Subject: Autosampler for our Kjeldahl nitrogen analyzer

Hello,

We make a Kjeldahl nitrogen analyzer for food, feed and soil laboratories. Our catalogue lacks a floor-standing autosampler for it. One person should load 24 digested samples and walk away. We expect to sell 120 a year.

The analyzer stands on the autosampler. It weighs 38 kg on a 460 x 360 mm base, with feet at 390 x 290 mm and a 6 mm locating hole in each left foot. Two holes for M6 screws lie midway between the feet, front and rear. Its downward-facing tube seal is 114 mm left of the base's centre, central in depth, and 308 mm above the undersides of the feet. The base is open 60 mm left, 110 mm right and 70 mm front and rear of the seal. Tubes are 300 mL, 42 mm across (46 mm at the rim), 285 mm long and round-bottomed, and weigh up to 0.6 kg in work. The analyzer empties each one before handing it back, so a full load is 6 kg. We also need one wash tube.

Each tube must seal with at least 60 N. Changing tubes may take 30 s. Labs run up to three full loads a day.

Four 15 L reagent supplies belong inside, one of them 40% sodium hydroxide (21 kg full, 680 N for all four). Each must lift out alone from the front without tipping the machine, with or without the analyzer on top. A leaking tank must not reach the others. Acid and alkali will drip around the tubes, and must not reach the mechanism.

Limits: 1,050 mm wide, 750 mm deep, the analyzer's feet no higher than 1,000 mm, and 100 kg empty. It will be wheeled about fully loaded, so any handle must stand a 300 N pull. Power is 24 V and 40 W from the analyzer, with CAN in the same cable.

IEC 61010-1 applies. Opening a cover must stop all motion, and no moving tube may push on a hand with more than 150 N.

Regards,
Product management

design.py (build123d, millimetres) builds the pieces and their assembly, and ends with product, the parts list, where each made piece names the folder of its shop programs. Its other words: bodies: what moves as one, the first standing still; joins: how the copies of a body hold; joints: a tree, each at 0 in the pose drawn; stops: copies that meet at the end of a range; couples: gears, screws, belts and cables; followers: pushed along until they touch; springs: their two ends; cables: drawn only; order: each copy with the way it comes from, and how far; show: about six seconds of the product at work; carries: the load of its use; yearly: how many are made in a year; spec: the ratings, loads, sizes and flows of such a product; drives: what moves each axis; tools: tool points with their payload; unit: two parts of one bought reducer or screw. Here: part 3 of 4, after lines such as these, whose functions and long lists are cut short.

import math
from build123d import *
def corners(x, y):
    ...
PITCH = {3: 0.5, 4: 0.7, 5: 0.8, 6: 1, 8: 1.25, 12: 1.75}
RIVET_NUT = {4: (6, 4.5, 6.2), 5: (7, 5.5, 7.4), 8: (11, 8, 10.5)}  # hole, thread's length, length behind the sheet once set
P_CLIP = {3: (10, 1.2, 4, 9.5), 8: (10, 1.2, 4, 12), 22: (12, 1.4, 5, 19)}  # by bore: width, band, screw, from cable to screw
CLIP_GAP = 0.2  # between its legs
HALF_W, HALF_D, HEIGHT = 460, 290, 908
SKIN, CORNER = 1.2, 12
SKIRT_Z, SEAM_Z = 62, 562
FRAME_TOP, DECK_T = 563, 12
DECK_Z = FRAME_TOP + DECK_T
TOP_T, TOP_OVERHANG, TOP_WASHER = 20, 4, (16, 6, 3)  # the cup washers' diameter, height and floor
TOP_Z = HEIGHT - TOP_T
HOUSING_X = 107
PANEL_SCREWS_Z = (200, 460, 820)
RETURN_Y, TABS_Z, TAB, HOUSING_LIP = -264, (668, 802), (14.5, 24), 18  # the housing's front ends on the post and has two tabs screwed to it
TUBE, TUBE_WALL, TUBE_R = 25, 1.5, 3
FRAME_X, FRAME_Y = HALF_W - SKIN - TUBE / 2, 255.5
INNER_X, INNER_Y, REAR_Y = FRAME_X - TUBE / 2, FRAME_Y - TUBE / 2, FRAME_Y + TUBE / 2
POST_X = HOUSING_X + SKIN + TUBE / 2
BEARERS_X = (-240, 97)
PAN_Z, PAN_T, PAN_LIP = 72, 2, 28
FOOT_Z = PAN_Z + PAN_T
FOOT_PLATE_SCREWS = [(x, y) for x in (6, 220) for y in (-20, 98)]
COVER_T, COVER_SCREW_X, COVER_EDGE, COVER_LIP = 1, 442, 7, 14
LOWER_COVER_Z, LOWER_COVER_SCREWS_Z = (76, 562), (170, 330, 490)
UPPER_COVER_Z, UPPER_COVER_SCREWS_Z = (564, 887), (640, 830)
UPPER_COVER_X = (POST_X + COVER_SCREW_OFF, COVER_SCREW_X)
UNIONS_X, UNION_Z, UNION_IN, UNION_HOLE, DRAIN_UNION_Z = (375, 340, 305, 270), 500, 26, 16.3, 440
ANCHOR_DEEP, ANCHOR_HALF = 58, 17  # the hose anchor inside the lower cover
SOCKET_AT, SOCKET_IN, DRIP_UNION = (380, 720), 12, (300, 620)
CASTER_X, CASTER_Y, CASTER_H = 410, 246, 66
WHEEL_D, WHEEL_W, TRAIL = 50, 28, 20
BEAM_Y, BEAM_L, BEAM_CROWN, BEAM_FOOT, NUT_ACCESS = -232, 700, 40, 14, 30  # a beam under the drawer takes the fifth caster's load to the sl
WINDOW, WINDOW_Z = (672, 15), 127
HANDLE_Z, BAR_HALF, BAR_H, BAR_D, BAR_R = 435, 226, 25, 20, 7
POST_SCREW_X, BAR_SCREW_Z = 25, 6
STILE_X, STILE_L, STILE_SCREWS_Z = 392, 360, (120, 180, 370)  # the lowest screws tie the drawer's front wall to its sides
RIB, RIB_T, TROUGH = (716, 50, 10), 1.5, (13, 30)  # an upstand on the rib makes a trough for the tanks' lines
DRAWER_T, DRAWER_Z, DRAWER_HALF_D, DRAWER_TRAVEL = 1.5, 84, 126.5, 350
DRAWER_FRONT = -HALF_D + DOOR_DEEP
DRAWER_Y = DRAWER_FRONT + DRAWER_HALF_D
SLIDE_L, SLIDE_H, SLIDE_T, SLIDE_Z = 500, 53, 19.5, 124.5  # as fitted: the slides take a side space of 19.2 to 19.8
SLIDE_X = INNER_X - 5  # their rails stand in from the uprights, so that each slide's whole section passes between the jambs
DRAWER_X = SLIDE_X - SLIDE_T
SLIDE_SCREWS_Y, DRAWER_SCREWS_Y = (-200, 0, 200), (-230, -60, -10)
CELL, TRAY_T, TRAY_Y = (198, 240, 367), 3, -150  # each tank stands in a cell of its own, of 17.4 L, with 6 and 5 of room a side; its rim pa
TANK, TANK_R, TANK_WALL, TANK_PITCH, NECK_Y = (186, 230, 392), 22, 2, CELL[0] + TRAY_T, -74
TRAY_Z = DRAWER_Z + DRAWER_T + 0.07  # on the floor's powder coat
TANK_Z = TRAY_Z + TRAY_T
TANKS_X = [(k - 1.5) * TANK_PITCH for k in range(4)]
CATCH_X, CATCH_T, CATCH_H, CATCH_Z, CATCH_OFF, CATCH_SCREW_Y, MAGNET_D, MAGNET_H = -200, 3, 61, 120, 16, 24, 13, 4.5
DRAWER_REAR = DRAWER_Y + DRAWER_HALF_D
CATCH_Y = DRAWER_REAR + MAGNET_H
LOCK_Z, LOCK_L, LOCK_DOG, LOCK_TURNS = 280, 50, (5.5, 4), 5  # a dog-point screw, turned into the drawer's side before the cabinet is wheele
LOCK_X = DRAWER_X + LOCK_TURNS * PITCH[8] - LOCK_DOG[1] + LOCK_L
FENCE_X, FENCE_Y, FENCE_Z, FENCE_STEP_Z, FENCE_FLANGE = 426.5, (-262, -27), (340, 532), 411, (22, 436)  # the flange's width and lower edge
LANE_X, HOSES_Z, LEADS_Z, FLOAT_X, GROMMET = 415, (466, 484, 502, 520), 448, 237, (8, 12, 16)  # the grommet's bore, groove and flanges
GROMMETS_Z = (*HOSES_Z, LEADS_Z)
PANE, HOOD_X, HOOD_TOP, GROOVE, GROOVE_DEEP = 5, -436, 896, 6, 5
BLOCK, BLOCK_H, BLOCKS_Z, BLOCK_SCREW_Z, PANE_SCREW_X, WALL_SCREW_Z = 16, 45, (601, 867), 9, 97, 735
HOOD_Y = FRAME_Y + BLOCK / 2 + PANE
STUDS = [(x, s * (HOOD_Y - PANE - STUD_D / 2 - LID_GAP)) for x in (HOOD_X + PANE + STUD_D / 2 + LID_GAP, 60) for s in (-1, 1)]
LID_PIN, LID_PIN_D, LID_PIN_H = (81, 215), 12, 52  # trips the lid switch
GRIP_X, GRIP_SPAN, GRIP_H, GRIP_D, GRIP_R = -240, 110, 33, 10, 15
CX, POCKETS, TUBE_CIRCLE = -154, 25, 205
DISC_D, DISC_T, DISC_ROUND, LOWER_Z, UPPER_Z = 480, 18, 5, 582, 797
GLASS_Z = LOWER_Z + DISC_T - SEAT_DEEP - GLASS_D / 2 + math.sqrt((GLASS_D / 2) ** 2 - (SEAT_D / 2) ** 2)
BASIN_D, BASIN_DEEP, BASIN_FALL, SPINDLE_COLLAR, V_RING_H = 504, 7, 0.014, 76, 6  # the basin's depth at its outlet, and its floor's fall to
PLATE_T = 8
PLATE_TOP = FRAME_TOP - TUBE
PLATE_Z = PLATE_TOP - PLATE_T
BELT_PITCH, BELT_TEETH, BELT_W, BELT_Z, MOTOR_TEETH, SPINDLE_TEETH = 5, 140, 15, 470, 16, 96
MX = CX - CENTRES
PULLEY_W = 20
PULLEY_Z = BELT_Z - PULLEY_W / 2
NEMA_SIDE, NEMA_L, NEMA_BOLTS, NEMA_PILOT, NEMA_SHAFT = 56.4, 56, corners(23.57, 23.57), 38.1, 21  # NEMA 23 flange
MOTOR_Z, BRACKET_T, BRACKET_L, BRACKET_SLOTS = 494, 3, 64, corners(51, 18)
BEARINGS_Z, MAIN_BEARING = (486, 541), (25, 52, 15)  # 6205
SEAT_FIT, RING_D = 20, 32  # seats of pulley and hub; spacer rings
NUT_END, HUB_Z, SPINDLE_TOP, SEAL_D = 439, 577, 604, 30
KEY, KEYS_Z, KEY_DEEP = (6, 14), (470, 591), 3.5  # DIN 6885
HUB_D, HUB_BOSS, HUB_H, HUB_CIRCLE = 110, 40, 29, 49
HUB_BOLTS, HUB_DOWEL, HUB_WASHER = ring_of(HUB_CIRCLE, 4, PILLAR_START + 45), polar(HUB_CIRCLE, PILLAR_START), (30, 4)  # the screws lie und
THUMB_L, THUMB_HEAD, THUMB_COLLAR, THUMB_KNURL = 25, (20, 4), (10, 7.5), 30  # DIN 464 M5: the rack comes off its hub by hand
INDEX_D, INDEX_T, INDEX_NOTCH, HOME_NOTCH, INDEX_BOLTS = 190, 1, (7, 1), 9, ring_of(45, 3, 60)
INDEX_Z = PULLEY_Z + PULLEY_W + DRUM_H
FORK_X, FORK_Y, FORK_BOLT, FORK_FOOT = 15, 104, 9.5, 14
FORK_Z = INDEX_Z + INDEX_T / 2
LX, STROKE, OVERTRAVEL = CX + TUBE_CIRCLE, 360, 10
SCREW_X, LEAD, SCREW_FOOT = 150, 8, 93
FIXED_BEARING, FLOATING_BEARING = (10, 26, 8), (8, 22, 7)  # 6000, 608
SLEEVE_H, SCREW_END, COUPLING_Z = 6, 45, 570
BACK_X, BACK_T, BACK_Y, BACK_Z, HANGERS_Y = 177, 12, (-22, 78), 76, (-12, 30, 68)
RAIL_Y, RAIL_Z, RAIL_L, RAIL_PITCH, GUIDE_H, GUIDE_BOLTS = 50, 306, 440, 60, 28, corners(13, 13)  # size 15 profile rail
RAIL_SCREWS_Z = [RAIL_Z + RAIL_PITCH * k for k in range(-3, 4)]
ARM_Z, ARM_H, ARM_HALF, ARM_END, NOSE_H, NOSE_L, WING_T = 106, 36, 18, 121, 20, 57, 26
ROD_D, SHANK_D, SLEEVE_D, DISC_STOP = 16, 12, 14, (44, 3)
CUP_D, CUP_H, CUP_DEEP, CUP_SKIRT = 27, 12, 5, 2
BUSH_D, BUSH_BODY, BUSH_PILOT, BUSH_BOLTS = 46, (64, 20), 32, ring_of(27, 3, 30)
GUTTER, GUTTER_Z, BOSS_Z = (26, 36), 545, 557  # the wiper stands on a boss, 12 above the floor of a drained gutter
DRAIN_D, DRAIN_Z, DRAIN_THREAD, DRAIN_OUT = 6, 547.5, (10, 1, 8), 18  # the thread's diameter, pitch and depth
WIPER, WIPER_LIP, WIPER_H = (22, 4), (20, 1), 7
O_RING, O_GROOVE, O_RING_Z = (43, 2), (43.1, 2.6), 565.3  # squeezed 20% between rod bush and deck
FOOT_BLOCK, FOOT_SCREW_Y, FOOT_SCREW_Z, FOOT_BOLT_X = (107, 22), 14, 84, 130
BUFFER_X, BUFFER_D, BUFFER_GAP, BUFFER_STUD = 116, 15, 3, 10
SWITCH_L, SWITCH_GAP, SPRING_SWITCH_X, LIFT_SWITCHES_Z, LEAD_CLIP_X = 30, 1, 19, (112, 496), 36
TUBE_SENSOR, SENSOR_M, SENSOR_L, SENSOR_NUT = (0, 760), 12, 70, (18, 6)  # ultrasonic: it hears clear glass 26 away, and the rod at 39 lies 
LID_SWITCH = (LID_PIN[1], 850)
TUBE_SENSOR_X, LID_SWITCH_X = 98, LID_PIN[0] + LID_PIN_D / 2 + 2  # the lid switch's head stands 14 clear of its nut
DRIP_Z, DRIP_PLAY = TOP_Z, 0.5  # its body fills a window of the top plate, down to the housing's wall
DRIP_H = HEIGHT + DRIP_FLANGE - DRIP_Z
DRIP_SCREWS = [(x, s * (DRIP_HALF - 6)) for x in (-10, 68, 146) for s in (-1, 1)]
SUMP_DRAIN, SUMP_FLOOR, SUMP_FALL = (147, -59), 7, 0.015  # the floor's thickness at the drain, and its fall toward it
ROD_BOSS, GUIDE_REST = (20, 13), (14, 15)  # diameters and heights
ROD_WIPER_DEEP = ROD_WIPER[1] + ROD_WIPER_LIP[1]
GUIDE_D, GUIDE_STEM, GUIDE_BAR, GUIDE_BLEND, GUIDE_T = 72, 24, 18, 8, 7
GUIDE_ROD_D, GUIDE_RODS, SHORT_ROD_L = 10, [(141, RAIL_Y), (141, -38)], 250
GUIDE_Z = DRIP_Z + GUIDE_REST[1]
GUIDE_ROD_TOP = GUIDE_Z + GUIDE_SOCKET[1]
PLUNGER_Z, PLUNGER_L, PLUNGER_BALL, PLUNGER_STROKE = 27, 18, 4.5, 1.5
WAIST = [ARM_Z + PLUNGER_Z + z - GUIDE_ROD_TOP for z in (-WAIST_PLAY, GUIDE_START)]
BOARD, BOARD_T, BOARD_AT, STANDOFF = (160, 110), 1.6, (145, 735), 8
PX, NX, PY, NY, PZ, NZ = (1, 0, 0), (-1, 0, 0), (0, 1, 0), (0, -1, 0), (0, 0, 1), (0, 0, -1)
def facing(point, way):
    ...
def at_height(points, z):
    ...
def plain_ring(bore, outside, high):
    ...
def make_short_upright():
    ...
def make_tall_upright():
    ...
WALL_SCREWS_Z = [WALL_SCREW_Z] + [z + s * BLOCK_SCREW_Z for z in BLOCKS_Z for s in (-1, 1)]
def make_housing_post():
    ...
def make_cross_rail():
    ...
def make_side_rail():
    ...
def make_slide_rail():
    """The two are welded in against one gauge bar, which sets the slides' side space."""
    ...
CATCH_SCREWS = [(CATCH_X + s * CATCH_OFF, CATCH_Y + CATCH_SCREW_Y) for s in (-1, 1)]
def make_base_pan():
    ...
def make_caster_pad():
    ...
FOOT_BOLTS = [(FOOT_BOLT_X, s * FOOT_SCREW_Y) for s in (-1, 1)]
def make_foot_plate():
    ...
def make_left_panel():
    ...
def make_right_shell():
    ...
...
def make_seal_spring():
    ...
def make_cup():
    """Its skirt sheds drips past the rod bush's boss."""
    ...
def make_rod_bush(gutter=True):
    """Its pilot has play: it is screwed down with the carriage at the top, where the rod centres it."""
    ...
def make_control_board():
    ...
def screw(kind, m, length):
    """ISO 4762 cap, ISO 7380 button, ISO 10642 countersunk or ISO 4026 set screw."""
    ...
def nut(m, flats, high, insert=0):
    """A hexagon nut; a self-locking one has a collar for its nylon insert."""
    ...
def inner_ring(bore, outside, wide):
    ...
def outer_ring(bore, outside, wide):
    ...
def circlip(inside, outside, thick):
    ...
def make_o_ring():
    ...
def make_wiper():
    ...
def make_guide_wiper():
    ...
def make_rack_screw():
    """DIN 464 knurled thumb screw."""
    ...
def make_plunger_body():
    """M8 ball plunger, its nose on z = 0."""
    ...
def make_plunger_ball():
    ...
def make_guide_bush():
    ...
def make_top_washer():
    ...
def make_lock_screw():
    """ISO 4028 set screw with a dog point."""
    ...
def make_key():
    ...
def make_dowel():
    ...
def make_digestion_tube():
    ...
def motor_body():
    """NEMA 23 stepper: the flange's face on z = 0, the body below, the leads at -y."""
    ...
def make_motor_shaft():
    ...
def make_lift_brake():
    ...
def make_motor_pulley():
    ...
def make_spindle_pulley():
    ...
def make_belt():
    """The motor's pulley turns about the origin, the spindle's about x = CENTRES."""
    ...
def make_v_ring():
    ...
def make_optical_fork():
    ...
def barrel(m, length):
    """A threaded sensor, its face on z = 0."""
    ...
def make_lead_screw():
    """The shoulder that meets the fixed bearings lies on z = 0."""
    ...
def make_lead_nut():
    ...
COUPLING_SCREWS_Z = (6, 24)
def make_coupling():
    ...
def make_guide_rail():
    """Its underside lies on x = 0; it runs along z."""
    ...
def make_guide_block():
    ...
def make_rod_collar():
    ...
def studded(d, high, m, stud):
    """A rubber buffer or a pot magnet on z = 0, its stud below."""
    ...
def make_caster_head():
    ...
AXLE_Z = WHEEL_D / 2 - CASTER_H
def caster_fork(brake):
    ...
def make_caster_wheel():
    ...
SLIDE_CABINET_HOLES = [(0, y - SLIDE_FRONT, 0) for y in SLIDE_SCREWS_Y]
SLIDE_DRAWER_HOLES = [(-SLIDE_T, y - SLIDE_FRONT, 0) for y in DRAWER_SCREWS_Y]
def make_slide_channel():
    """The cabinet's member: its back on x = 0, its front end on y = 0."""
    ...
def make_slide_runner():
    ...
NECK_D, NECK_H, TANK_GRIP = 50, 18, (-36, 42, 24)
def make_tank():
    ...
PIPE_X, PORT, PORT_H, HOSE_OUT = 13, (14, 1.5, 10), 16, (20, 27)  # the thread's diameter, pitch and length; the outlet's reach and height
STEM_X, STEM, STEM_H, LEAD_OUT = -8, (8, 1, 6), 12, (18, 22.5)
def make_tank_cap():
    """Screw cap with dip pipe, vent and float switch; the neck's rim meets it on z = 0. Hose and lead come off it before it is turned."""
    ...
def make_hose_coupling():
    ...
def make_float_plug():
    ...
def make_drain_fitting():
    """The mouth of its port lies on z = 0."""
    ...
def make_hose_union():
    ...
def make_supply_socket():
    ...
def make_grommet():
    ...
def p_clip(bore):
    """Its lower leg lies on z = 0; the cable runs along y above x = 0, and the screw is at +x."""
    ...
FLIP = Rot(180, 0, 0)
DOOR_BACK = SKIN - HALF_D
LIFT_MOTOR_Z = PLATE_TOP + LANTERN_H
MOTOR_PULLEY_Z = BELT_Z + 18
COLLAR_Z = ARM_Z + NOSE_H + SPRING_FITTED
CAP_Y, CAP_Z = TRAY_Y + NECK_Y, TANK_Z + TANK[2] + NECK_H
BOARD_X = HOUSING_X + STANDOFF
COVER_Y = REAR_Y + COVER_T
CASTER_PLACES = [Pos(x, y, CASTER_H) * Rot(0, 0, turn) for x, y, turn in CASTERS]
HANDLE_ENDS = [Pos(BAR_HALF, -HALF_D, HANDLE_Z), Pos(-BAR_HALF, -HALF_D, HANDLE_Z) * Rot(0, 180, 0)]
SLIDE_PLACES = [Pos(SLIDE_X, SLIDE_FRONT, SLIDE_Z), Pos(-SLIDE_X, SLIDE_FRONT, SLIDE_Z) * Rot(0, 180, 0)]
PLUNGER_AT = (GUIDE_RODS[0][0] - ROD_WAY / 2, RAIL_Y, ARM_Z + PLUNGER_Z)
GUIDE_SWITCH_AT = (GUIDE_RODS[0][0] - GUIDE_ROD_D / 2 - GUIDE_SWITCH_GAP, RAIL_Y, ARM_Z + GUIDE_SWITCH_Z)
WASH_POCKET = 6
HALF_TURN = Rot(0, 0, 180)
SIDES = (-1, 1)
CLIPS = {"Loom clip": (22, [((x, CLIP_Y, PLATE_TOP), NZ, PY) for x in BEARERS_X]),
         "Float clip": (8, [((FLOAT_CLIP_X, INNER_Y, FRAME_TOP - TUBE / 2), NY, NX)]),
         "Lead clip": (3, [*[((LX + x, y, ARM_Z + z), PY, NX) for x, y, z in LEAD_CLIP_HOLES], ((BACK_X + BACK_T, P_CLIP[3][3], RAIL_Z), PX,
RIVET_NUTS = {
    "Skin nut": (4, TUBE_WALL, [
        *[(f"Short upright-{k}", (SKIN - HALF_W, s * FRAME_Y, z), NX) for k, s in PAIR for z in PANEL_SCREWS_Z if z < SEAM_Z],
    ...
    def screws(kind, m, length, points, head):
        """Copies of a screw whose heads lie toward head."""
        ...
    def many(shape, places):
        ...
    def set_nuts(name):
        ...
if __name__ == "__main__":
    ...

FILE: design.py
    def clips(name):
        bore, places = CLIPS[name]
        return many(p_clip(bore), [Plane(Vector(p) + Vector(toward) * P_CLIP[bore][3], x_dir=-Vector(toward), z_dir=out).location for p, out, toward in places])

    def clip_screws(name, length):
        bore, places = CLIPS[name]
        _, band, m, _ = P_CLIP[bore]
        return many(screw("ISO7380", m, length), [facing(Vector(p) + Vector(out) * (2 * band + CLIP_GAP), out) for p, out, _ in places])

    glass, motor, shaft, switch, m8_nut = make_digestion_tube(), motor_body(), make_motor_shaft(), barrel(8, SWITCH_L), nut(8, 13, 4)
    pockets = [(CX + x, y, GLASS_Z) for x, y in POCKET_RING]
    assembly = Compound(children=[
        Pos(0, 0, PAN_Z) * make_base_pan(),  # Base pan-1
        *many(make_caster_pad(), at_height(corners(CASTER_X, CASTER_Y), CASTER_H)),  # Caster pad
        *many(make_short_upright(), [(-FRAME_X, s * FRAME_Y, FOOT_Z) for s in SIDES]),  # Short upright
        *many(make_tall_upright(), [(FRAME_X, s * FRAME_Y, FOOT_Z) for s in SIDES]),  # Tall upright
        *many(make_cross_rail(), [(0, s * FRAME_Y, FRAME_TOP - TUBE / 2) for s in SIDES]),  # Cross rail
        *many(make_side_rail(), [(x, 0, FRAME_TOP - TUBE / 2) for x in (-FRAME_X, *BEARERS_X)] + [(x, 0, TOP_Z - TUBE / 2) for x in (POST_X, FRAME_X)]),  # Side rail
        *many(make_slide_rail(), [Pos(SLIDE_X + TUBE / 2, 0, SLIDE_Z), Pos(-SLIDE_X - TUBE / 2, 0, SLIDE_Z) * Rot(0, 180, 0)]),  # Slide rail
        *many(make_housing_post(), [(POST_X, s * FRAME_Y, FRAME_TOP) for s in SIDES]),  # Housing post
        *set_nuts("Skin nut"),  # Skin nut
        *set_nuts("Rail nut"),  # Rail nut
        *set_nuts("Pan nut"),  # Pan nut
        *set_nuts("Lock nut"),  # Lock nut
        facing((LOCK_X, -FRAME_Y, LOCK_Z), PX) * make_lock_screw(),  # Lock screw-1
        *many(make_caster_head(), CASTER_PLACES[:4]),  # Caster head
        *many(caster_fork(True), CASTER_PLACES[:4]),  # Caster fork
        *many(make_caster_wheel(), [p * facing((TRAIL, 0, AXLE_Z), PY) for p in CASTER_PLACES[:4]]),  # Caster wheel
        *many(nut(12, 18, 6), at_height(corners(CASTER_X, CASTER_Y), FOOT_Z)),  # Caster nut
        Pos(-HALF_W, 0, SKIRT_Z) * make_left_panel(),  # Left panel-1
        Pos(HALF_W, 0, SKIRT_Z) * make_right_shell(),  # Right shell-1
        *screws("ISO7380", 4, 10, [(-HALF_W, s * FRAME_Y, z) for s in SIDES for z in PANEL_SCREWS_Z if z < SEAM_Z], NX),  # Panel screw
        *screws("ISO7380", 4, 10, [(HALF_W, s * FRAME_Y, z) for s in SIDES for z in PANEL_SCREWS_Z], PX),  # Panel screw
        Pos(HOUSING_X, 0, FRAME_TOP) * make_housing_wall(),  # Housing wall-1
        *screws("ISO7380", 4, 10, [(HOUSING_X, s * FRAME_Y, WALL_SCREW_Z) for s in SIDES] + [(HOUSING_X, -FRAME_Y, z) for z in TABS_Z], NX),  # Wall screw
        Pos(0, REAR_Y, LOWER_COVER_Z[0]) * make_lower_cover(),  # Lower cover-1
        Pos(0, REAR_Y, UPPER_COVER_Z[0]) * make_upper_cover(),  # Upper cover-1
        *screws("ISO7380", 4, 10, [(s * COVER_SCREW_X, COVER_Y, z) for s in SIDES for z in LOWER_COVER_SCREWS_Z] + [(x, COVER_Y, z) for x in UPPER_COVER_X for z in UPPER_COVER_SCREWS_Z], PY),  # Cover screw
        *many(make_hose_union(), [facing((x, COVER_Y, z), PY) for x, z in [*UNIONS, DRIP_UNION]]),  # Hose union
        Pos(0, REAR_Y, UNION_Z) * make_hose_anchor(),  # Hose anchor-1
        *many(nut(16, 19, 2.8), [facing((x, REAR_Y - COVER_T, UNION_Z), NY) for x in UNIONS_X] + [facing((x, REAR_Y, z), NY) for x, z in (UNIONS[-1], DRIP_UNION)]),  # Union nut
        facing((SOCKET_AT[0], REAR_Y, SOCKET_AT[1]), PY) * make_supply_socket(),  # Supply socket-1
        facing((SOCKET_AT[0], COVER_Y, SOCKET_AT[1]), PY) * nut(16, 19, 2.5),  # Socket nut-1
        Pos(HOUSING_X, 0, FRAME_TOP) * make_deck_seal(),  # Deck seal-1
        Pos(0, 0, FRAME_TOP) * make_deck(),  # Deck-1
        *screws("ISO7380", 5, 16, at_height(DECK_SCREWS, DECK_Z - DECK_COUNTERBORE[1]), PZ),  # Deck screw
        Pos(0, 0, TOP_Z) * make_top_plate(),  # Top plate-1
        *many(make_dowel(), at_height(FOOT_DOWELS, HEIGHT - DOWEL_L)),  # Analyzer dowel
        *many(make_top_washer(), at_height(TOP_SCREWS, HEIGHT)),  # Top washer
        *screws("ISO7380", 5, 35, at_height(TOP_SCREWS, HEIGHT + TOP_WASHER[2]), PZ),  # Top screw
        Pos(0, 0, DRIP_Z) * make_drip_tray(),  # Drip tray-1
        *screws("ISO10642", 3, 12, at_height(DRIP_SCREWS, DRIP_Z + DRIP_H), PZ),  # Drip tray screw
        *many(make_guide_wiper(), at_height(GUIDE_RODS, DRIP_Z + ROD_BOSS[1] - ROD_WIPER_DEEP)),  # Guide wiper
        Pos(0, 0, GUIDE_Z) * make_tube_guide(),  # Tube guide-1
        Pos(*GUIDE_RODS[0], GUIDE_ROD_TOP) * make_long_guide_rod(),  # Long guide rod-1
        Pos(*GUIDE_RODS[0], GUIDE_ROD_TOP + WAIST[0]) * make_guide_foot(),  # Guide foot-1
        Pos(*GUIDE_RODS[1], GUIDE_ROD_TOP) * make_short_guide_rod(),  # Short guide rod-1

        *screws("ISO10642", 5, 16, at_height(GUIDE_RODS, GUIDE_Z + GUIDE_T), PZ),  # Guide screw
        Pos(*GUIDE_RODS[0], PLATE_TOP) * make_guide_bush(),  # Guide bush-1
        Pos(0, 0, HOOD_Z) * make_hood_wall(),  # Hood wall-1
        *many(make_pane_block(), [(BLOCK_X, s * FRAME_Y, z) for s in SIDES for z in BLOCKS_Z]),  # Pane block
        *screws("ISO7380", 4, 25, [(HOUSING_X - BLOCK, s * FRAME_Y, z) for s in SIDES for z in WALL_SCREWS_Z[1:]], NX),  # Block screw
        *[one for s in SIDES for one in screws("ISO7380", 4, 16, [(PANE_SCREW_X, s * HOOD_Y, z) for z in BLOCKS_Z], (0, s, 0))],  # Pane screw
        Pos(0, 0, HOOD_TOP) * make_lid(),  # Lid-1
        *many(make_lid_stud(), at_height(STUDS, HOOD_TOP)),  # Lid stud
        Pos(*LID_PIN, HOOD_TOP) * make_lid_pin(),  # Lid pin-1
        *screws("ISO7380", 4, 16, at_height(STUDS, HOOD_TOP + PANE), PZ),  # Lid screw
        *screws("ISO7380", 4, 12, [(*LID_PIN, HOOD_TOP + PANE)], PZ),  # Lid pin screw
        Pos(GRIP_X, 0, HOOD_TOP + PANE) * make_lid_handle(),  # Lid handle-1
        *screws("ISO7380", 5, 12, at_height(GRIP_FEET, HOOD_TOP), NZ),  # Lid handle screw
        Pos(0, -HALF_D, SKIRT_Z) * make_front_panel(),  # Front panel-1
        *many(make_stile(), [Pos(s * STILE_X, DOOR_BACK, STILE_Z) * Rot(-90, 0, 0) for s in SIDES]),  # Stile
        *set_nuts("Stile nut"),  # Stile nut
        Pos(0, DOOR_BACK, HANDLE_Z) * make_front_rib(),  # Front rib-1
        Pos(0, DOOR_BACK, WINDOW_Z) * Rot(-90, 0, 0) * make_window_strip(),  # Window strip-1
        Pos(0, BAR_Y - HALF_D, HANDLE_Z) * make_handle_bar(),  # Handle bar-1
        *many(make_handle_post(), HANDLE_ENDS),  # Handle post
        *many(make_handle_cap(), HANDLE_ENDS),  # Handle cap
        *[one for s in SIDES for one in screws("ISO4762", 4, 20, [(s * (BAR_HALF + BAR_SCREW_GRIP), BAR_Y - HALF_D, HANDLE_Z + k * BAR_SCREW_Z) for k in SIDES], (s, 0, 0))],  # Bar screw
        *screws("ISO4762", 6, 16, [(x, DOOR_BACK + RIB_T, HANDLE_Z) for x in HANDLE_SCREWS_X], PY),  # Handle screw
        Pos(0, DRAWER_Y, DRAWER_Z) * make_drawer(),  # Drawer-1
        *screws("ISO7380", 5, 10, [(s * STILE_X, DRAWER_FRONT + DRAWER_T, z) for s in SIDES for z in STILE_SCREWS_Z], PY),  # Front screw
        Pos(0, BEAM_Y, DRAWER_Z) * FLIP * Rot(0, 0, 90) * make_caster_bracket(),  # Caster bracket-1
        make_hose_guide(),  # Hose guide-1
        *many(make_grommet(), [facing((LANE_X, FENCE_Y[1], z), PY) for z in GROMMETS_Z] + [facing((x, REAR_Y - ANCHOR_DEEP, UNION_Z), NY) for x in UNIONS_X]),  # Grommet
        CASTER_PLACES[4] * make_caster_head(),  # Drawer caster head-1
        CASTER_PLACES[4] * caster_fork(False),  # Drawer caster fork-1
        CASTER_PLACES[4] * facing((TRAIL, 0, AXLE_Z), PY) * make_caster_wheel(),  # Drawer caster wheel-1
        Pos(0, BEAM_Y, CASTER_H + PAN_T) * nut(12, 18, 10.8),  # Drawer caster nut-1
        *many(make_slide_channel(), SLIDE_PLACES),  # Slide channel
        *many(make_slide_runner(), SLIDE_PLACES),  # Slide runner
        *[one for s in SIDES for one in screws("ISO7380", 5, 8, [(s * (SLIDE_X + TUBE_WALL), y, SLIDE_Z) for y in SLIDE_SCREWS_Y], (s, 0, 0))],  # Channel screw
        *[one for s in SIDES for one in screws("ISO7380", 5, 8, [(s * (DRAWER_X - DRAWER_T), y, SLIDE_Z) for y in DRAWER_SCREWS_Y], (-s, 0, 0))],  # Runner screw
        Pos(0, TRAY_Y, TRAY_Z) * make_spill_tray(),  # Spill tray-1
        *many(make_tray_wall(), [(k * TANK_PITCH - TRAY_T / 2, TRAY_Y, TANK_Z) for k in range(-2, 3)]),  # Tray wall
        *many(make_tank(), [(x, TRAY_Y, TANK_Z) for x in TANKS_X]),  # Tank
        *many(make_tank_cap(), [(x, CAP_Y, CAP_Z) for x in TANKS_X]),  # Tank cap
        *many(make_hose_coupling(), [(x + PIPE_X, CAP_Y, CAP_Z) for x in TANKS_X]),  # Hose coupling
        *many(make_float_plug(), [(x + STEM_X, CAP_Y, CAP_Z) for x in TANKS_X]),  # Float plug
        Pos(CATCH_X, CATCH_Y, FOOT_Z) * make_catch_bracket(),  # Catch bracket-1
        *screws("ISO7380", 5, 12, at_height(CATCH_SCREWS, FOOT_Z + CATCH_T), PZ),  # Catch screw
        facing((CATCH_X - CATCH_OFF, CATCH_Y, CATCH_Z), NY) * studded(MAGNET_D, MAGNET_H, 5, 8),  # Catch magnet-1
        facing((CATCH_X - CATCH_OFF, CATCH_Y + CATCH_T, CATCH_Z), PY) * nut(5, 8, 4.7),  # Magnet nut-1
        facing((CATCH_X + CATCH_OFF, DRAWER_REAR + SWITCH_GAP, CATCH_Z), PY) * switch,  # Drawer switch-1
        facing((CATCH_X + CATCH_OFF, CATCH_Y + CATCH_T, CATCH_Z), PY) * m8_nut,  # Switch nut-1
        Pos(0, 0, PLATE_Z) * make_drive_plate(),  # Drive plate-1
        *screws("ISO7380", 5, 10, at_height(MODULE_SCREWS, PLATE_TOP + TUBE_WALL), PZ),  # Module screw
        Pos(CX, 0, PLATE_TOP) * make_spindle_housing(),  # Spindle housing-1
        *screws("ISO4762", 6, 16, at_height(BARREL_SCREWS, PLATE_TOP + PLATE_T), PZ),  # Housing screw
        *many(outer_ring(*MAIN_BEARING), [(CX, 0, z) for z in BEARINGS_Z]),  # Spindle bearing outer
        *many(inner_ring(*MAIN_BEARING), [(CX, 0, z) for z in BEARINGS_Z]),  # Spindle bearing inner
        Pos(CX, 0, BEARINGS_Z[0] + MAIN_BEARING[2]) * make_outer_spacer(),  # Outer spacer-1
        Pos(CX, 0, BEARINGS_Z[0] + MAIN_BEARING[2]) * make_inner_spacer(),  # Inner spacer-1
        Pos(CX, 0, CLIP_Z) * circlip(46, CLIP_GROOVE[0], 2),  # Housing circlip-1
        Pos(CX, 0, NUT_END) * make_spindle(),  # Spindle-1
        *many(make_key(), [(CX + SEAT_FIT / 2 - KEY_DEEP, 0, z) for z in KEYS_Z]),  # Key
        Pos(CX, 0, PULLEY_Z + PULLEY_W) * make_pulley_spacer(),  # Pulley spacer-1
        Pos(CX, 0, PULLEY_Z) * make_spindle_pulley(),  # Spindle pulley-1
        Pos(CX, 0, PULLEY_Z + PULLEY_W) * make_index_hub(),  # Index hub-1
        Pos(CX, 0, INDEX_Z) * make_index_disc(),  # Index disc-1
        *screws("ISO7380", 4, 35, [(CX + x, y, INDEX_Z + INDEX_T) for x, y in INDEX_BOLTS], PZ),  # Index screw
        Pos(CX, 0, PULLEY_Z) * FLIP * nut(16, 24, 14.8, 4.8),  # Spindle nut-1
        Pos(MX, 0, BELT_Z) * make_belt(),  # Belt-1
        Pos(MX, 0, PLATE_Z) * FLIP * Rot(0, 0, 90) * make_motor_bracket(),  # Motor bracket-1
        *screws("ISO4762", 5, 10, at_height(BRACKET_SCREWS, PLATE_Z - BRACKET_T), NZ),  # Bracket screw
        Pos(MX, 0, MOTOR_Z) * FLIP * motor,  # Carousel motor-1
        Pos(MX, 0, MOTOR_Z) * FLIP * shaft,  # Carousel motor shaft-1
        *screws("ISO4762", 5, 16, [(MX + x, y, MOTOR_Z + 5) for x, y in NEMA_BOLTS], PZ),  # Carousel motor screw
        *many(nut(5, 8, 4.7, 1.5), [facing((MX + x, y, MOTOR_Z - BRACKET_T), NZ) for x, y in NEMA_BOLTS]),  # Carousel motor nut
        Pos(MX, 0, MOTOR_PULLEY_Z) * FLIP * make_motor_pulley(),  # Motor pulley-1
        *screws("ISO4026", 4, 5, [(MX, -8.5, MOTOR_PULLEY_Z - 4)], NY),  # Pulley set screw
        Pos(CX, FORK_Y, PLATE_Z) * make_fork_bracket(),  # Fork bracket-1
        *screws("ISO7380", 4, 8, at_height(FORK_SCREWS, PLATE_Z - PAN_T), NZ),  # Fork bracket screw
        *many(make_optical_fork(), [(CX + s * FORK_X, FORK_Y, FORK_Z) for s in SIDES]),  # Optical fork
        *screws("ISO7380", 3, 10, [(CX + x, FORK_Y - 3, PLATE_Z + z) for x, _, z in FORK_HOLES], NY),  # Fork screw
        *many(nut(3, 5.5, 2.4, 1.6), [facing((CX + x, FORK_Y + PAN_T, PLATE_Z + z), PY) for x, _, z in FORK_HOLES]),  # Fork nut
        Pos(CX, 0, DECK_Z - V_RING_H) * make_v_ring(),  # V-ring-1
        Pos(CX, 0, HUB_Z) * make_hub(),  # Hub-1
        Pos(CX + HUB_DOWEL[0], HUB_DOWEL[1], HUB_Z) * make_dowel(),  # Hub dowel-1
        Pos(CX, 0, HUB_Z + HUB_H) * make_hub_washer(),  # Hub washer-1
        *screws("ISO4762", 6, 16, [(CX, 0, HUB_Z + HUB_H + HUB_WASHER[1])], PZ),  # Hub screw
        Pos(CX, 0, LOWER_Z) * make_lower_disc(),  # Lower disc-1
        *many(make_rack_screw(), [(CX + x, y, LOWER_Z + DISC_T) for x, y in HUB_BOLTS]),  # Rack screw
        *many(make_pillar(), [(CX + x, y, LOWER_Z + DISC_T) for x, y in PILLARS]),  # Pillar
        Pos(CX, 0, LOWER_Z + DISC_T) * make_column(),  # Column-1
        Pos(CX, 0, UPPER_Z) * make_upper_disc(),  # Upper disc-1
        *screws("ISO7380", 6, 30, [(CX + x, y, LOWER_Z) for x, y in PILLARS], NZ),  # Pillar screw
        *screws("ISO7380", 6, 30, [(CX + x, y, UPPER_Z + DISC_T) for x, y in [*PILLARS, (0, 0)]], PZ),  # Pillar screw
        *many(glass, pockets[:WASH_POCKET] + pockets[WASH_POCKET + 1:]),  # Digestion tube
        Pos(*pockets[WASH_POCKET]) * glass,  # Wash tube-1
        Pos(BACK_X, 0, BACK_Z) * make_lift_plate(),  # Lift plate-1
        *screws("ISO10642", 5, 20, at_height(HANGERS, PLATE_TOP), PZ),  # Hanger screw
        Pos(BACK_X, RAIL_Y, RAIL_Z) * make_guide_rail(),  # Guide rail-1
        *screws("ISO4762", 4, 20, [(BACK_X - 9.7, RAIL_Y, z) for z in RAIL_SCREWS_Z], NX),  # Rail screw
        Pos(BACK_X, RAIL_Y, ARM_Z + ARM_H / 2) * make_guide_block(),  # Guide block-1
        Pos(LX, 0, ARM_Z) * make_carriage(),  # Carriage-1
        *screws("ISO4762", 4, 30, [(LX + x, y, ARM_Z + z) for x, y, z in WING_HOLES], NX),  # Carriage screw
        Pos(SCREW_X, 0, PLATE_TOP) * HALF_TURN * make_lead_screw(),  # Lead screw-1
        Pos(SCREW_X, 0, ARM_Z + ARM_H) * make_lead_nut(),  # Lead nut-1
        *screws("ISO4762", 4, 20, [(LX + x, y, ARM_Z + ARM_H + 10) for x, y in NUT_HOLES], PZ),  # Nut screw
        Pos(SCREW_X, 0, PLATE_TOP) * HALF_TURN * make_lantern(),  # Lantern-1
        *screws("ISO4762", 5, 16, at_height(LANTERN_SCREWS, PLATE_Z), NZ),  # Lantern screw
        *many(outer_ring(*FIXED_BEARING), [(SCREW_X, 0, PLATE_TOP + k * FIXED_BEARING[2]) for k in (0, 1)]),  # Fixed bearing outer
        *many(inner_ring(*FIXED_BEARING), [(SCREW_X, 0, PLATE_TOP + k * FIXED_BEARING[2]) for k in (0, 1)]),  # Fixed bearing inner
        Pos(SCREW_X, 0, PLATE_TOP + LANTERN_SEAT) * make_screw_sleeve(),  # Screw sleeve-1
        Pos(SCREW_X, 0, PLATE_TOP + LANTERN_SEAT + SLEEVE_H) * nut(10, 16, 8),  # Screw lock nut-1
        Pos(SCREW_X, 0, COUPLING_Z) * HALF_TURN * make_coupling(),  # Coupling-1
        *screws("ISO4026", 4, 8, [(SCREW_X, 11.5, COUPLING_Z + z) for z in COUPLING_SCREWS_Z], PY),  # Coupling set screw
        Pos(SCREW_X, 0, LIFT_MOTOR_Z) * FLIP * motor,  # Lift motor-1
        Pos(SCREW_X, 0, LIFT_MOTOR_Z) * HALF_TURN * FLIP * shaft,  # Lift motor shaft-1
        Pos(SCREW_X, 0, LIFT_MOTOR_Z + NEMA_L) * FLIP * make_lift_brake(),  # Lift brake-1
        *screws("ISO4762", 5, 12, [(SCREW_X + x, y, LIFT_MOTOR_Z + 5) for x, y in NEMA_BOLTS], PZ),  # Lift motor screw
        Pos(SCREW_X, 0, SCREW_FOOT - FLOATING_BEARING[2]) * outer_ring(*FLOATING_BEARING),  # Floating bearing outer-1
        Pos(SCREW_X, 0, SCREW_FOOT - FLOATING_BEARING[2]) * inner_ring(*FLOATING_BEARING),  # Floating bearing inner-1
        Pos(SCREW_X, 0, SCREW_FOOT - FLOATING_BEARING[2] - 0.8) * circlip(7.6, 10.6, 0.8),  # Screw circlip-1
        Pos(SCREW_X, 0, PAN_Z) * make_foot_block(),  # Foot block-1
        *screws("ISO4762", 5, 20, [(BACK_X + BACK_T, s * FOOT_SCREW_Y, FOOT_SCREW_Z) for s in SIDES], PX),  # Foot screw
        Pos(0, 0, PAN_Z - PAN_T) * make_foot_plate(),  # Foot plate-1
        *screws("ISO7380", 5, 12, at_height(FOOT_PLATE_SCREWS, PAN_Z - PAN_T), NZ),  # Foot plate screw
        *screws("ISO7380", 5, 10, at_height(FOOT_BOLTS, PAN_Z - PAN_T), NZ),  # Foot block screw
        Pos(BUFFER_X, 0, SCREW_FOOT) * studded(BUFFER_D, ARM_Z - BUFFER_GAP - SCREW_FOOT, 4, BUFFER_STUD),  # Lower buffer-1
        Pos(BUFFER_X, 0, PLATE_Z) * FLIP * studded(BUFFER_D, PLATE_Z - ARM_Z - ARM_H - STROKE - BUFFER_GAP, 4, BUFFER_STUD),  # Upper buffer-1
        *many(switch, [facing((LX + ARM_END + SWITCH_GAP, 0, z), PX) for z in LIFT_SWITCHES_Z]),  # End switch
        *many(m8_nut, [facing((BACK_X + BACK_T, 0, z), PX) for z in LIFT_SWITCHES_Z]),  # Switch nut
        Pos(LX + SPRING_SWITCH_X, 0, ARM_Z + SWITCH_GAP) * switch,  # Spring switch-1
        Pos(LX + SPRING_SWITCH_X, 0, ARM_Z + NOSE_H) * m8_nut,  # Switch nut-4
        facing(GUIDE_SWITCH_AT, NX) * switch,  # Guide switch-1
        Pos(LX, 0, ARM_Z) * facing(GUIDE_SWITCH_HOLE, NX) * m8_nut,  # Switch nut-5
        facing(PLUNGER_AT, PX) * make_plunger_body(),  # Plunger body-1
        facing(PLUNGER_AT, PX) * make_plunger_ball(),  # Plunger ball-1
        Pos(LX, 0, ARM_Z) * plain_ring(SHANK_D, SLEEVE_D + 0.04, NOSE_H),  # Carriage bush-1
        Pos(LX, 0, ARM_Z) * make_push_rod(),  # Push rod-1
        Pos(LX, 0, ARM_Z + NOSE_H) * make_seal_spring(),  # Seal spring-1
        Pos(LX, 0, COLLAR_Z) * make_rod_collar(),  # Rod collar-1
        *screws("ISO4026", 6, 6, [(LX, -ROD_D / 2 - 6, COLLAR_Z + 6)], NY),  # Collar set screw
        Pos(LX, 0, ARM_Z - DISC_STOP[1]) * make_stop_disc(),  # Stop disc-1
        *screws("ISO7380", 6, 12, [(LX, 0, ARM_Z - DISC_STOP[1])], NZ),  # Stop screw
        Pos(LX, 0, PLATE_TOP) * make_rod_bush(),  # Rod bush-1
        *screws("ISO4762", 4, 30, at_height(BUSH_SCREWS, PLATE_TOP + BUSH_BODY[1]), PZ),  # Bush screw
        facing((LX, BUSH_BODY[0] / 2, DRAIN_Z), PY) * make_drain_fitting(),  # Drain fitting-1
        facing((*SUMP_DRAIN, DRIP_Z), NZ) * make_drain_fitting(),  # Drain fitting-2
        Pos(LX, 0, BOSS_Z - WIPER_LIP[1] - WIPER[1]) * make_wiper(),  # Wiper-1
        Pos(LX, 0, O_RING_Z) * make_o_ring(),  # Bush O-ring-1
        Pos(LX, 0, DECK_Z - CUP_H) * make_cup(),  # Cup-1
        *screws("ISO10642", 5, 16, [(LX, 0, DECK_Z - CUP_DEEP)], PZ),  # Cup screw
        facing((TUBE_SENSOR_X, *TUBE_SENSOR), PX) * barrel(SENSOR_M, SENSOR_L),  # Tube sensor-1
        *many(nut(SENSOR_M, *SENSOR_NUT), [facing((x, *TUBE_SENSOR), PX) for x in (HOUSING_X - SENSOR_NUT[1], HOUSING_X + SKIN)]),  # Sensor nut
        facing((LID_SWITCH_X, *LID_SWITCH), PX) * switch,  # Lid switch-1
        *many(m8_nut, [facing((x, *LID_SWITCH), PX) for x in (HOUSING_X - 4, HOUSING_X + SKIN)]),  # Switch nut
        *many(plain_ring(3, STANDOFF_D, STANDOFF), [facing((HOUSING_X, *at), PX) for at in BOARD_POSTS]),  # Board standoff
        Plane((BOARD_X, *BOARD_AT), x_dir=PY, z_dir=PX).location * make_control_board(),  # Control board-1
        *screws("ISO7380", 3, 6, [(BOARD_X + BOARD_T, *at) for at in BOARD_POSTS], PX),  # Board screw
        *clips("Loom clip"),  # Loom clip
        *clip_screws("Loom clip", 12),  # Loom clip screw
        *clips("Float clip"),  # Float clip
        *clip_screws("Float clip", 10),  # Float clip screw
        *clips("Lead clip"),  # Lead clip
        *clip_screws("Lead clip", 10),  # Lead clip screw
    ])


def copies(name, first, last=None):
    """Name-1 to Name-first, or Name-first to Name-last."""
    return [f"{name}-{k}" for k in (range(first, last + 1) if last else range(1, first + 1))]


def made(name, material, finish, **more):
    return {name: {"folder": name.lower().replace(" ", "_"), "material": material, "finish": finish, **more}}


def unit(name, material, finish, grams, *threads, **more):
    return {"bought": name, "material": material, "finish": finish, "grams": grams, **({"threads": list(threads)} if threads else {}), **more}


def thread(male, d, pitch, start, way, length):
    return {"male": male, "d": d, "pitch": pitch, "from": list(start), "to": [p + w * length for p, w in zip(start, way)]}


def put(names, way=PZ, travel=60, **more):
    return {"put": [names] if isinstance(names, str) else names, "from": list(way), "travel": travel, **more}


def put_nuts(name):
    """The steps that set these rivet nuts, a side at a time."""
    places = RIVET_NUTS[name][2]
    return [put([f"{name}-{k}" for k, (_, _, out) in enumerate(places, 1) if out == way], way, 15) for way in dict.fromkeys(out for _, _, out in places)]


def via(names, *moves, **more):
    return {"put": [names] if isinstance(names, str) else names, "path": [list(m) for m in moves], **more}


def group(name, first, *steps):
    return {"group": name, "steps": [{"put": [first] if isinstance(first, str) else first}, *steps]}


WHITE, DARK, ORANGE = "#f4f1ea paint", "#2b2b2e paint", "#ee5f28 plastic"
STEPPER = "NEMA 23 stepper motor, 56 x 56, D shaft 8, 1.2 N m, 1.5 A"
BRAKE_STEPPER = "NEMA 23 stepper motor, 56 x 56, D shaft 8, 1.2 N m, 1.5 A, with power-off brake 1 N m, 24 V 4 W"
LEAD_SCREW = "lead screw Tr12 x 8 P2, thread whirled 445 long, ends machined, with flanged polymer nut"
GUIDE = "profile rail and carriage 15, standard, 440 long, 11.4 kN"
SLIDE = "heavy-duty ball-bearing drawer slide 53 x 500, 350 travel, 90 kg a pair, with M5 nuts pressed in"
CASTER = "swivel castor 50 x 28 polyurethane, stem M12 x 15, side brake, 80 kg"
DRAWER_CASTER = "swivel castor 50 x 28 polyurethane, stem M12 x 15, 120 kg"
PLUNGER = "ball plunger M8 x 18, socket, steel, 15 to 30 N"
INDUCTIVE = "inductive proximity switch M8 x 1, {} on all metals, 24 V {} 200 mA, with lead and plug"
BARREL_THREAD, STEM_THREAD = thread(True, 8, 1, (0, 0, 0), PZ, SWITCH_L - 2), thread(True, 12, 1.75, (0, 0, 0), PZ, 15)
# Screws and plain nuts on what turns or shakes (drive module, carousel, casters, drawer) go in with medium thread locker, and so do the ball plunger and the guide's foot; none is used on the acrylic or on the rack's thumb screws.
SCREWS = {
    "ISO7380 M3x6": ["Board screw"], "ISO7380 M3x10": ["Fork screw"], "ISO7380 M4x8": ["Fork bracket screw"], "ISO7380 M4x35": ["Index screw"],
    "ISO7380 M4x10": ["Panel screw", "Wall screw", "Cover screw", "Float clip screw", "Lead clip screw"], "ISO7380 M4x12": ["Lid pin screw"], "ISO7380 M4x16": ["Pane screw", "Lid screw"],
    "ISO7380 M4x25": ["Block screw"], "ISO7380 M5x8": ["Channel screw", "Runner screw"], "ISO7380 M5x10": ["Foot block screw", "Module screw", "Front screw"],
    "ISO7380 M5x12": ["Lid handle screw", "Catch screw", "Loom clip screw", "Foot plate screw"], "ISO7380 M5x16": ["Deck screw"],
    "ISO7380 M5x35": ["Top screw"], "ISO7380 M6x12": ["Stop screw"], "ISO7380 M6x30": ["Pillar screw"],
    "ISO4762 M4x30": ["Bush screw", "Carriage screw"], "ISO4762 M4x20": ["Bar screw", "Rail screw", "Nut screw"], "ISO4762 M5x10": ["Bracket screw"],
    "ISO4762 M5x12": ["Lift motor screw"], "ISO4762 M5x16": ["Lantern screw", "Carousel motor screw"], "ISO4762 M5x20": ["Foot screw"],
    "ISO4762 M6x16": ["Handle screw", "Housing screw", "Hub screw"], "ISO10642 M3x12": ["Drip tray screw"], "ISO10642 M5x16": ["Cup screw", "Guide screw"], "ISO10642 M5x20": ["Hanger screw"],
    "ISO4026 M4x5": ["Pulley set screw"], "ISO4026 M4x8": ["Coupling set screw"], "ISO4026 M6x6": ["Collar set screw"],
    "ISO4035 M8x1": ["Switch nut"], "ISO4035 M12x1": ["Sensor nut"], "ISO4035 M12": ["Caster nut"], "ISO4032 M5": ["Magnet nut"], "ISO4032 M12": ["Drawer caster nut"],
    "ISO10511 M3": ["Fork nut"], "ISO7040 M5": ["Carousel motor nut"], "ISO10511 M16x1.5": ["Spindle nut"],
}
BEARINGS = {"BEARING 6205": "Spindle", "BEARING 6000": "Fixed", "BEARING 608": "Floating"}
MADE = [
    ("mild steel S235", WHITE, ["Base pan", "Caster pad", "Short upright", "Tall upright", "Cross rail", "Side rail", "Slide rail", "Housing post"]),
    ("steel DC01", WHITE, ["Left panel", "Right shell", "Housing wall", "Lower cover", "Upper cover", "Front panel", "Stile", "Front rib", "Drawer", "Caster bracket", "Hose guide"]),
    ("steel DC01", "zinc steel", ["Foot plate", "Catch bracket", "Motor bracket", "Fork bracket", "Stop disc"]),
    ("mild steel S235", "zinc steel", ["Hub washer"]),
    ("PP", "#fafaf4 plastic", ["Deck", "Lower disc", "Upper disc", "Pillar", "Column", "Spill tray"]),
    ("phenolic laminate", "#24242a plastic", ["Top plate"]),
    ("PP", "#d0d0cc plastic", ["Drip tray", "Tube guide"]),
    ("acetal (POM)", "#fafaf4 plastic", ["Pane block", "Lid stud"]),
    ("PTFE", "#fafaf4 plastic", ["Rod bush", "Cup"]),
    ("acrylic", "clear", ["Hood wall", "Lid"]),
    ("acrylic", ORANGE, ["Window strip"]),
    ("PA12", "#ee5f28 paint", ["Handle cap"]),
    ("aluminium 6061-T6", DARK, ["Handle bar", "Handle post"]),
    ("aluminium 6061-T6", "aluminium", ["Drive plate", "Lift plate", "Lantern", "Carriage", "Foot block", "Spindle housing", "Outer spacer"]),
    ("stainless steel 303", "stainless steel", ["Spindle", "Inner spacer", "Pulley spacer", "Screw sleeve", "Lid pin"]),
    ("stainless steel 304", "stainless steel", ["Lid handle", "Index disc", "Seal spring"]),
    ("stainless steel 316", "stainless steel", ["Push rod", "Hub"]),
    ("FR4", "green", ["Control board"]),
    ("stainless steel 316", "stainless steel", ["Long guide rod", "Short guide rod"]),
    ("acetal (POM)", "#24242a plastic", ["Index hub"]),
    ("PP", "#fafaf4 plastic", ["Tray wall"]),
    ("steel DC01", WHITE, ["Hose anchor"]),
    ("stainless steel 316", "stainless steel", ["Guide foot"]),
]
PIECES = {
    **{name: entry for material, finish, names in MADE for one in names for name, entry in made(one, material, finish).items()},
    **{name: {"bought": size, "finish": "stainless steel"} for size, names in SCREWS.items() for name in names},
    **{f"{name} bearing {ring}": {"bought": size} for size, name in BEARINGS.items() for ring in ("inner", "outer")},
    **{name: {"bought": "ISO2338 6x16", "material": "stainless steel 316", "finish": "stainless steel"} for name in ("Hub dowel", "Analyzer dowel")},
    "Board standoff": {"bought": "STANDOFF M3x8"},
    "Bush O-ring": {"bought": "ORING 43x2", "material": "rubber EPDM"},
    **{name: unit(f"blind rivet nut M{m}, small countersunk head, sheet 0.5-3, steel", "zinc steel", "zinc steel", {4: 1.1, 5: 1.6, 8: 4.8}[m], thread(False, m, PITCH[m], (0, 0, -wall - RIVET_NUT[m][2]), PZ, RIVET_NUT[m][1]), set=True)
       for name, (m, wall, _) in RIVET_NUTS.items()},
    **{name: unit(f"nylon P-clip {bore} mm, {P_CLIP[bore][0]} wide, M{P_CLIP[bore][2]}, black", "PA6", "black plastic", {3: 0.5, 8: 0.75, 22: 2.05}[bore]) for name, (bore, _) in CLIPS.items()},
    "Union nut": unit("hex lock nut M16x1.5, 19 across flats, 2.8 high", "brass", "nickel", 3.1, thread(False, 16, 1.5, (0, 0, 0), PZ, 2.8)),
    "Socket nut": unit("hex lock nut M16x1, 19 across flats, 2.5 high", "brass", "nickel", 2.6, thread(False, 16, 1, (0, 0, 0), PZ, 2.5)),
    "Screw lock nut": unit("bearing lock nut M10 x 1, 16 across flats, 8 high, with its own set screw and brass pad", "steel C45", "blackened steel", 9, thread(False, 10, 1, (0, 0, 0), PZ, 8)),
    "Grommet": unit("easy-fit grommet with tapered flanges, bore 8, for a hole of 12 in 1 mm sheet", "rubber EPDM", "black rubber", 0.6),
    "Key": unit("round-ended key 6 x 6 x 14 to DIN 6885", "steel C45", "bright steel", 3.6),
    "Housing circlip": unit("bore circlip DIN 472 52 x 2", "spring steel", "blackened steel", 9, flexible=True),
    "Top washer": unit("turned cup washer for M5, 16 x 6, polished", "stainless steel 303", "chrome", 6.7),

    "Lock screw": unit("dog-point set screw ISO 4028 M8 x 50, with nylon patch", "stainless steel 304", "stainless steel", 18, thread(True, 8, PITCH[8], (0, 0, 0), NZ, LOCK_L - LOCK_DOG[1])),
    "Rack screw": unit("knurled thumb screw DIN 464 M5 x 25, with collar, head 20 x 11.5", "stainless steel 316", "stainless steel", 17.5, thread(True, 5, PITCH[5], (0, 0, 0), NZ, THUMB_L)),
    "Plunger body": unit(PLUNGER, "mild steel", "blackened steel", 5.4, thread(True, 8, PITCH[8], (0, 0, -PLUNGER_L), PZ, PLUNGER_L)),
    "Plunger ball": unit(PLUNGER, "hardened steel", "hardened steel", 0.37),
    "Guide wiper": unit("rod wiper ring 10 x 16 x 5, for a groove 2.6 wide", "rubber EPDM", "black rubber", 0.5),
    "Deck seal": unit("self-adhesive closed-cell EPDM sponge strip 12 x 1.5, cut to length", "foam EPDM", "#ecece4 rubber", 1.5),
    "Guide bush": unit("flanged plain bush 10 x 12 x 7, flange 18, plastic", "filled pa6 with solid lubricant", "dark grey plastic", 0.56),
    "Screw circlip": unit("shaft circlip DIN 471 8 x 0.8", "spring steel", "blackened steel", 0.2, flexible=True),
    "Digestion tube": unit("Kjeldahl digestion tube 300 mL, 42 x 285, borosilicate", "glass", "clear", 160),
    "Wash tube": unit("Kjeldahl digestion tube 300 mL, 42 x 285, borosilicate", "glass", "clear", 160),
    "Caster head": unit(CASTER, "zinc steel", "blackened steel", 75, STEM_THREAD),
    "Caster fork": unit(CASTER, "zinc steel", "blackened steel", 130),
    "Caster wheel": unit(CASTER, "polyurethane on nylon", "#262626 plastic", 60),
    "Drawer caster head": unit(DRAWER_CASTER, "zinc steel", "blackened steel", 75, STEM_THREAD),
    "Drawer caster fork": unit(DRAWER_CASTER, "zinc steel", "blackened steel", 105),
    "Drawer caster wheel": unit(DRAWER_CASTER, "polyurethane on nylon", "#262626 plastic", 60),
    "Slide channel": unit(SLIDE, "zinc steel", "zinc steel", 720, *[thread(False, 5, 0.8, p, NX, 7) for p in SLIDE_CABINET_HOLES]),
    "Slide runner": unit(SLIDE, "zinc steel", "zinc steel", 600, *[thread(False, 5, 0.8, p, PX, 7) for p in SLIDE_DRAWER_HOLES]),
    "Tank": unit("HDPE jerrycan 15 L with ribbed walls, neck 50 x 4", "HDPE", "#ecece4 plastic", 790, thread(True, NECK_D, 4, (0, NECK_Y, TANK[2] + NECK_H), NZ, NECK_H)),
    "Tank cap": unit("jerrycan cap 50 x 4 with dip pipe, anti-siphon valve 0.1 bar, port M14 x 1.5, vent, and reed float switch 24 V 0.1 A on an M8 socket", "PP", "#2a5db0 plastic", 55,
                     thread(False, NECK_D, 4, (0, 0, 0), NZ, 15), thread(True, *PORT[:2], (PIPE_X, 0, PORT_H), NZ, PORT[2] + 2), thread(True, *STEM[:2], (STEM_X, 0, STEM_H), NZ, STEM[2] + 2)),
    "Hose coupling": unit("self-closing elbow coupling with captive nut M14 x 1.5, for tube 8, EPDM seals", "PP", "#ecece4 plastic", 5, thread(False, *PORT[:2], (0, 0, PORT_H), NZ, PORT[2])),
    "Float plug": unit("angled sensor plug M8 x 1 with captive nut, moulded onto its lead", "TPU", "black plastic", 2, thread(False, *STEM[:2], (0, 0, STEM_H), NZ, STEM[2])),
    "Drain fitting": unit("push-in stud fitting M10 x 1 taper for tube 8, EPDM seal", "PP", "#ecece4 plastic", 2, thread(True, *DRAIN_THREAD[:2], (0, 0, 1), NZ, DRAIN_THREAD[2] - 1)),
    "Hose union": unit("push-in bulkhead union M16 x 1.5 for tube 8, EPDM seals", "PP", "#ecece4 plastic", 7, thread(True, 16, 1.5, (0, 0, 0), NZ, UNION_IN - 6)),
    "Supply socket": unit("circular panel socket GX16, 4 pins, 5 A: 24 V DC and CAN", "brass", "nickel", 11, thread(True, 16, 1, (0, 0, 0), PZ, 11.5)),
    "Catch magnet": unit("neodymium pot magnet 13 x 4.5 with stud M5, 60 N", "steel", "nickel", 5.6, thread(True, 5, 0.8, (0, 0, 0), NZ, 8)),  # about 40 N on the drawer's coated sheet
    "Carousel motor": unit(STEPPER, "laminated steel", "black paint", 670),
    "Carousel motor shaft": unit(STEPPER, "stainless steel 303", "ground steel", 28),
    "Lift motor": unit(BRAKE_STEPPER, "laminated steel", "black paint", 670),
    "Lift motor shaft": unit(BRAKE_STEPPER, "stainless steel 303", "ground steel", 28),
    "Lift brake": unit(BRAKE_STEPPER, "mild steel S235", "zinc steel", 330),
    "Motor pulley": unit("timing pulley HTD 5M, 16 teeth, 15 mm belt, bore 8", "aluminium 6061", "aluminium", 24, thread(False, 4, 0.7, (0, 4, 4), PY, 4.5)),
    "Spindle pulley": unit("timing pulley HTD 5M, 96 teeth, 15 mm belt, supplied with bore 20, keyway and three M4 holes", "aluminium 6061", "aluminium", 920, *[thread(False, 4, 0.7, p, NZ, 10) for p in at_height(INDEX_BOLTS, PULLEY_W)]),
    "Belt": unit("timing belt round-tooth 5 mm, 15 wide, endless, 700 long, 140 teeth", "rubber", "black rubber", 36),
    "V-ring": unit("V-ring seal V-30A", "rubber EPDM", "black rubber", 3),
    "Wiper": unit("rod wiper ring 16 x 22 x 7, for a groove 4 wide", "rubber EPDM", "black rubber", 1.2),
    "Optical fork": unit("slotted optical sensor, slot 5, 24 V PNP, with lead and plug", "PBT-GF30", "black plastic", 3),
    "Lead screw": unit(LEAD_SCREW, "stainless steel 304", "stainless steel", 370, thread(True, 12, LEAD, (0, 0, 0), NZ, PLATE_TOP - SCREW_FOOT), thread(True, 10, 1, (0, 0, SCREW_END - 15), NZ, 10)),
    "Lead nut": unit(LEAD_SCREW, "acetal (POM)", "#d8c98a plastic", 27, thread(False, 12, LEAD, (0, 0, 10), NZ, 40)),
    "Coupling": unit("flexible beam coupling 25 x 30, bores 8, 2 N m", "aluminium 7075", "aluminium", 32, *[thread(False, 4, 0.7, (0, -4, z), NY, 8.5) for z in COUPLING_SCREWS_Z]),
    "Guide rail": unit(GUIDE, "bearing steel", "ground steel", 640),
    "Guide block": unit(GUIDE, "bearing steel", "ground steel", 180, *[thread(False, 4, 0.7, (-GUIDE_H, y, z), PX, 5) for y, z in GUIDE_BOLTS]),
    "Carriage bush": unit("wrapped composite bush 12 x 14 x 20", "steel, bronze and PTFE", "bronze", 6),
    "Rod collar": unit("shaft collar DIN 705, 16 x 28 x 12", "stainless steel 303", "stainless steel", 38, thread(False, 6, 1, (0, -ROD_D / 2, 6), NY, 6)),
    "Lower buffer": unit("rubber buffer 15 x 10 with stud M4", "rubber", "black rubber", 4, thread(True, 4, 0.7, (0, 0, 0), NZ, BUFFER_STUD)),
    "Upper buffer": unit("rubber buffer 15 x 25 with stud M4", "rubber", "black rubber", 7, thread(True, 4, 0.7, (0, 0, 0), NZ, BUFFER_STUD)),
    **{name: unit(INDUCTIVE.format(*kind), "stainless steel 303", "stainless steel", 9, BARREL_THREAD) for name, kind in (
        ("End switch", ("flush, range 2", "PNP")), ("Spring switch", ("flush, range 2", "PNP")), ("Guide switch", ("flush, range 2", "PNP")),
        ("Drawer switch", ("flush, range 2", "PNP")), ("Lid switch", ("non-flush, range 6", "NPN")))},
    "Tube sensor": unit("ultrasonic sensor M12 x 1 x 70, 24 V PNP 30 mA, range 15 to 120 with taught window, with lead and plug", "stainless steel 303", "stainless steel", 25,
                        thread(True, SENSOR_M, 1, (0, 0, 0), PZ, SENSOR_L - 2)),
}

SERVED = 2
CASTER_NAMES = [(f"caster {k}", f"Caster fork-{k}", f"Caster wheel-{k}", "frame") for k in (1, 2, 3, 4)] + [("drawer caster", "Drawer caster fork-1", "Drawer caster wheel-1", "drawer")]
BODIES = {
    "frame": [],
    "carousel": ["Spindle-1", *copies("Spindle bearing inner", 2), "Inner spacer-1", "Pulley spacer-1", "Spindle pulley-1", "Index hub-1", "Index disc-1", *copies("Index screw", 3), "Spindle nut-1", *copies("Key", 2),
                 "V-ring-1", "Hub-1", "Hub dowel-1", "Hub washer-1", "Hub screw-1", "Lower disc-1", *copies("Rack screw", 4), *copies("Pillar", 4), "Column-1", "Upper disc-1",
                 *copies("Pillar screw", 9), *copies("Digestion tube", SERVED + 1, POCKETS - 1), "Wash tube-1"],
    "carousel rotor": ["Carousel motor shaft-1", "Motor pulley-1", "Pulley set screw-1"],
    "carriage": ["Carriage-1", "Guide block-1", *copies("Carriage screw", 4), "Lead nut-1", *copies("Nut screw", 4), "Carriage bush-1", "Spring switch-1", "Switch nut-4", "Seal spring-1",
                 "Guide switch-1", "Switch nut-5", "Plunger body-1", *copies("Lead clip", 2), *copies("Lead clip screw", 2)],
    "plunger ball": ["Plunger ball-1"],
    "pusher": ["Push rod-1", "Rod collar-1", "Collar set screw-1", "Stop disc-1", "Stop screw-1", "Cup-1", "Cup screw-1"],
    "lift rotor": ["Lead screw-1", *copies("Fixed bearing inner", 2), "Floating bearing inner-1", "Screw circlip-1", "Screw sleeve-1", "Screw lock nut-1", "Coupling-1", *copies("Coupling set screw", 2), "Lift motor shaft-1"],
    "guide": ["Tube guide-1", "Long guide rod-1", "Guide foot-1", "Short guide rod-1", *copies("Guide screw", 2)],
    **{f"tube {k}": [f"Digestion tube-{k}"] for k in range(1, SERVED + 1)},
    "transport lock": ["Lock screw-1"],
    "drawer": ["Drawer-1", "Front panel-1", *copies("Stile", 2), *copies("Stile nut", 6), "Front rib-1", "Window strip-1", "Handle bar-1", *copies("Handle post", 2), *copies("Handle cap", 2), *copies("Bar screw", 4),
               *copies("Handle screw", 2), *copies("Front screw", 6), "Caster bracket-1", "Drawer caster head-1", "Drawer caster nut-1", *copies("Slide runner", 2), *copies("Runner screw", 6),
               "Hose guide-1", *copies("Grommet", 5), "Spill tray-1", *copies("Tray wall", 5), *copies("Tank", 4), *copies("Tank cap", 4), *copies("Hose coupling", 4), *copies("Float plug", 4)],
    "lid": ["Lid-1", *copies("Lid stud", 4), "Lid pin-1", *copies("Lid screw", 4), "Lid pin screw-1", "Lid handle-1", *copies("Lid handle screw", 2)],
    **{f"{name} fork": [fork] for name, fork, _, _ in CASTER_NAMES},
    **{f"{name} wheel": [wheel] for name, _, wheel, _ in CASTER_NAMES},
}

# The frame is MIG welded in a jig; the front's stiles and rib, the caster bracket and the hose guide are spot welded; the tray is hot-gas welded.
WELDS = [
    *[("Base pan-1", one) for one in copies("Caster pad", 4) + copies("Short upright", 2) + copies("Tall upright", 2)],
    *[pair for k in (1, 2) for pair in (
        (f"Cross rail-{k}", f"Short upright-{k}"), (f"Cross rail-{k}", f"Tall upright-{k}"), (f"Cross rail-{k}", f"Housing post-{k}"), (f"Cross rail-{k}", "Side rail-2"), (f"Cross rail-{k}", "Side rail-3"),
        ("Side rail-1", f"Short upright-{k}"), ("Side rail-4", f"Housing post-{k}"), ("Side rail-5", f"Tall upright-{k}"), ("Slide rail-1", f"Tall upright-{k}"), ("Slide rail-2", f"Short upright-{k}"),
        ("Front panel-1", f"Stile-{k}"))],
    ("Front panel-1", "Front rib-1"), ("Drawer-1", "Caster bracket-1"), ("Drawer-1", "Hose guide-1"), *[("Spill tray-1", one) for one in copies("Tray wall", 5)],
]
PRESSED = [
    *[(f"Spindle bearing inner-{k}", "Spindle-1") for k in (1, 2)], *[(f"Fixed bearing inner-{k}", "Lead screw-1") for k in (1, 2)], ("Floating bearing inner-1", "Lead screw-1"),
    ("Hub dowel-1", "Hub-1"), *[(one, "Top plate-1") for one in copies("Analyzer dowel", 2)], ("Carriage bush-1", "Carriage-1"), ("Guide bush-1", "Drive plate-1"),
    ("V-ring-1", "Spindle-1"),  # stretched on and held by its own tension
    *[(one, "Housing wall-1") for one in copies("Board standoff", 6)],  # clinched
]
JOINS = [
    *[[*pair, "weld"] for pair in WELDS], *[[*pair, "press"] for pair in PRESSED],
    *[[f"{name}-{k}", host, "crimp"] for name, (_, _, places) in RIVET_NUTS.items() for k, (host, _, _) in enumerate(places, 1)],
    ["Window strip-1", "Front panel-1", "glue"], ["Deck seal-1", "Housing wall-1", "glue"], *[[f"Handle cap-{k}", f"Handle post-{k}", "glue"] for k in (1, 2)],
    ["Housing circlip-1", "Spindle housing-1", "snap"], ["Screw circlip-1", "Lead screw-1", "snap"],
    ["Wiper-1", "Rod bush-1", "snap"], *[[one, "Drip tray-1", "snap"] for one in copies("Guide wiper", 2)],
    *[[one, "Hose guide-1", "snap"] for one in copies("Grommet", 5)], *[[one, "Hose anchor-1", "snap"] for one in copies("Grommet", 6, 9)],
    ["Spill tray-1", "Drawer-1", "rests"], *[[one, "Spill tray-1", "rests"] for one in copies("Tank", 4)],
    *[[one, "Lower disc-1", "rests"] for one in copies("Digestion tube", SERVED + 1, POCKETS - 1) + ["Wash tube-1"]],
]
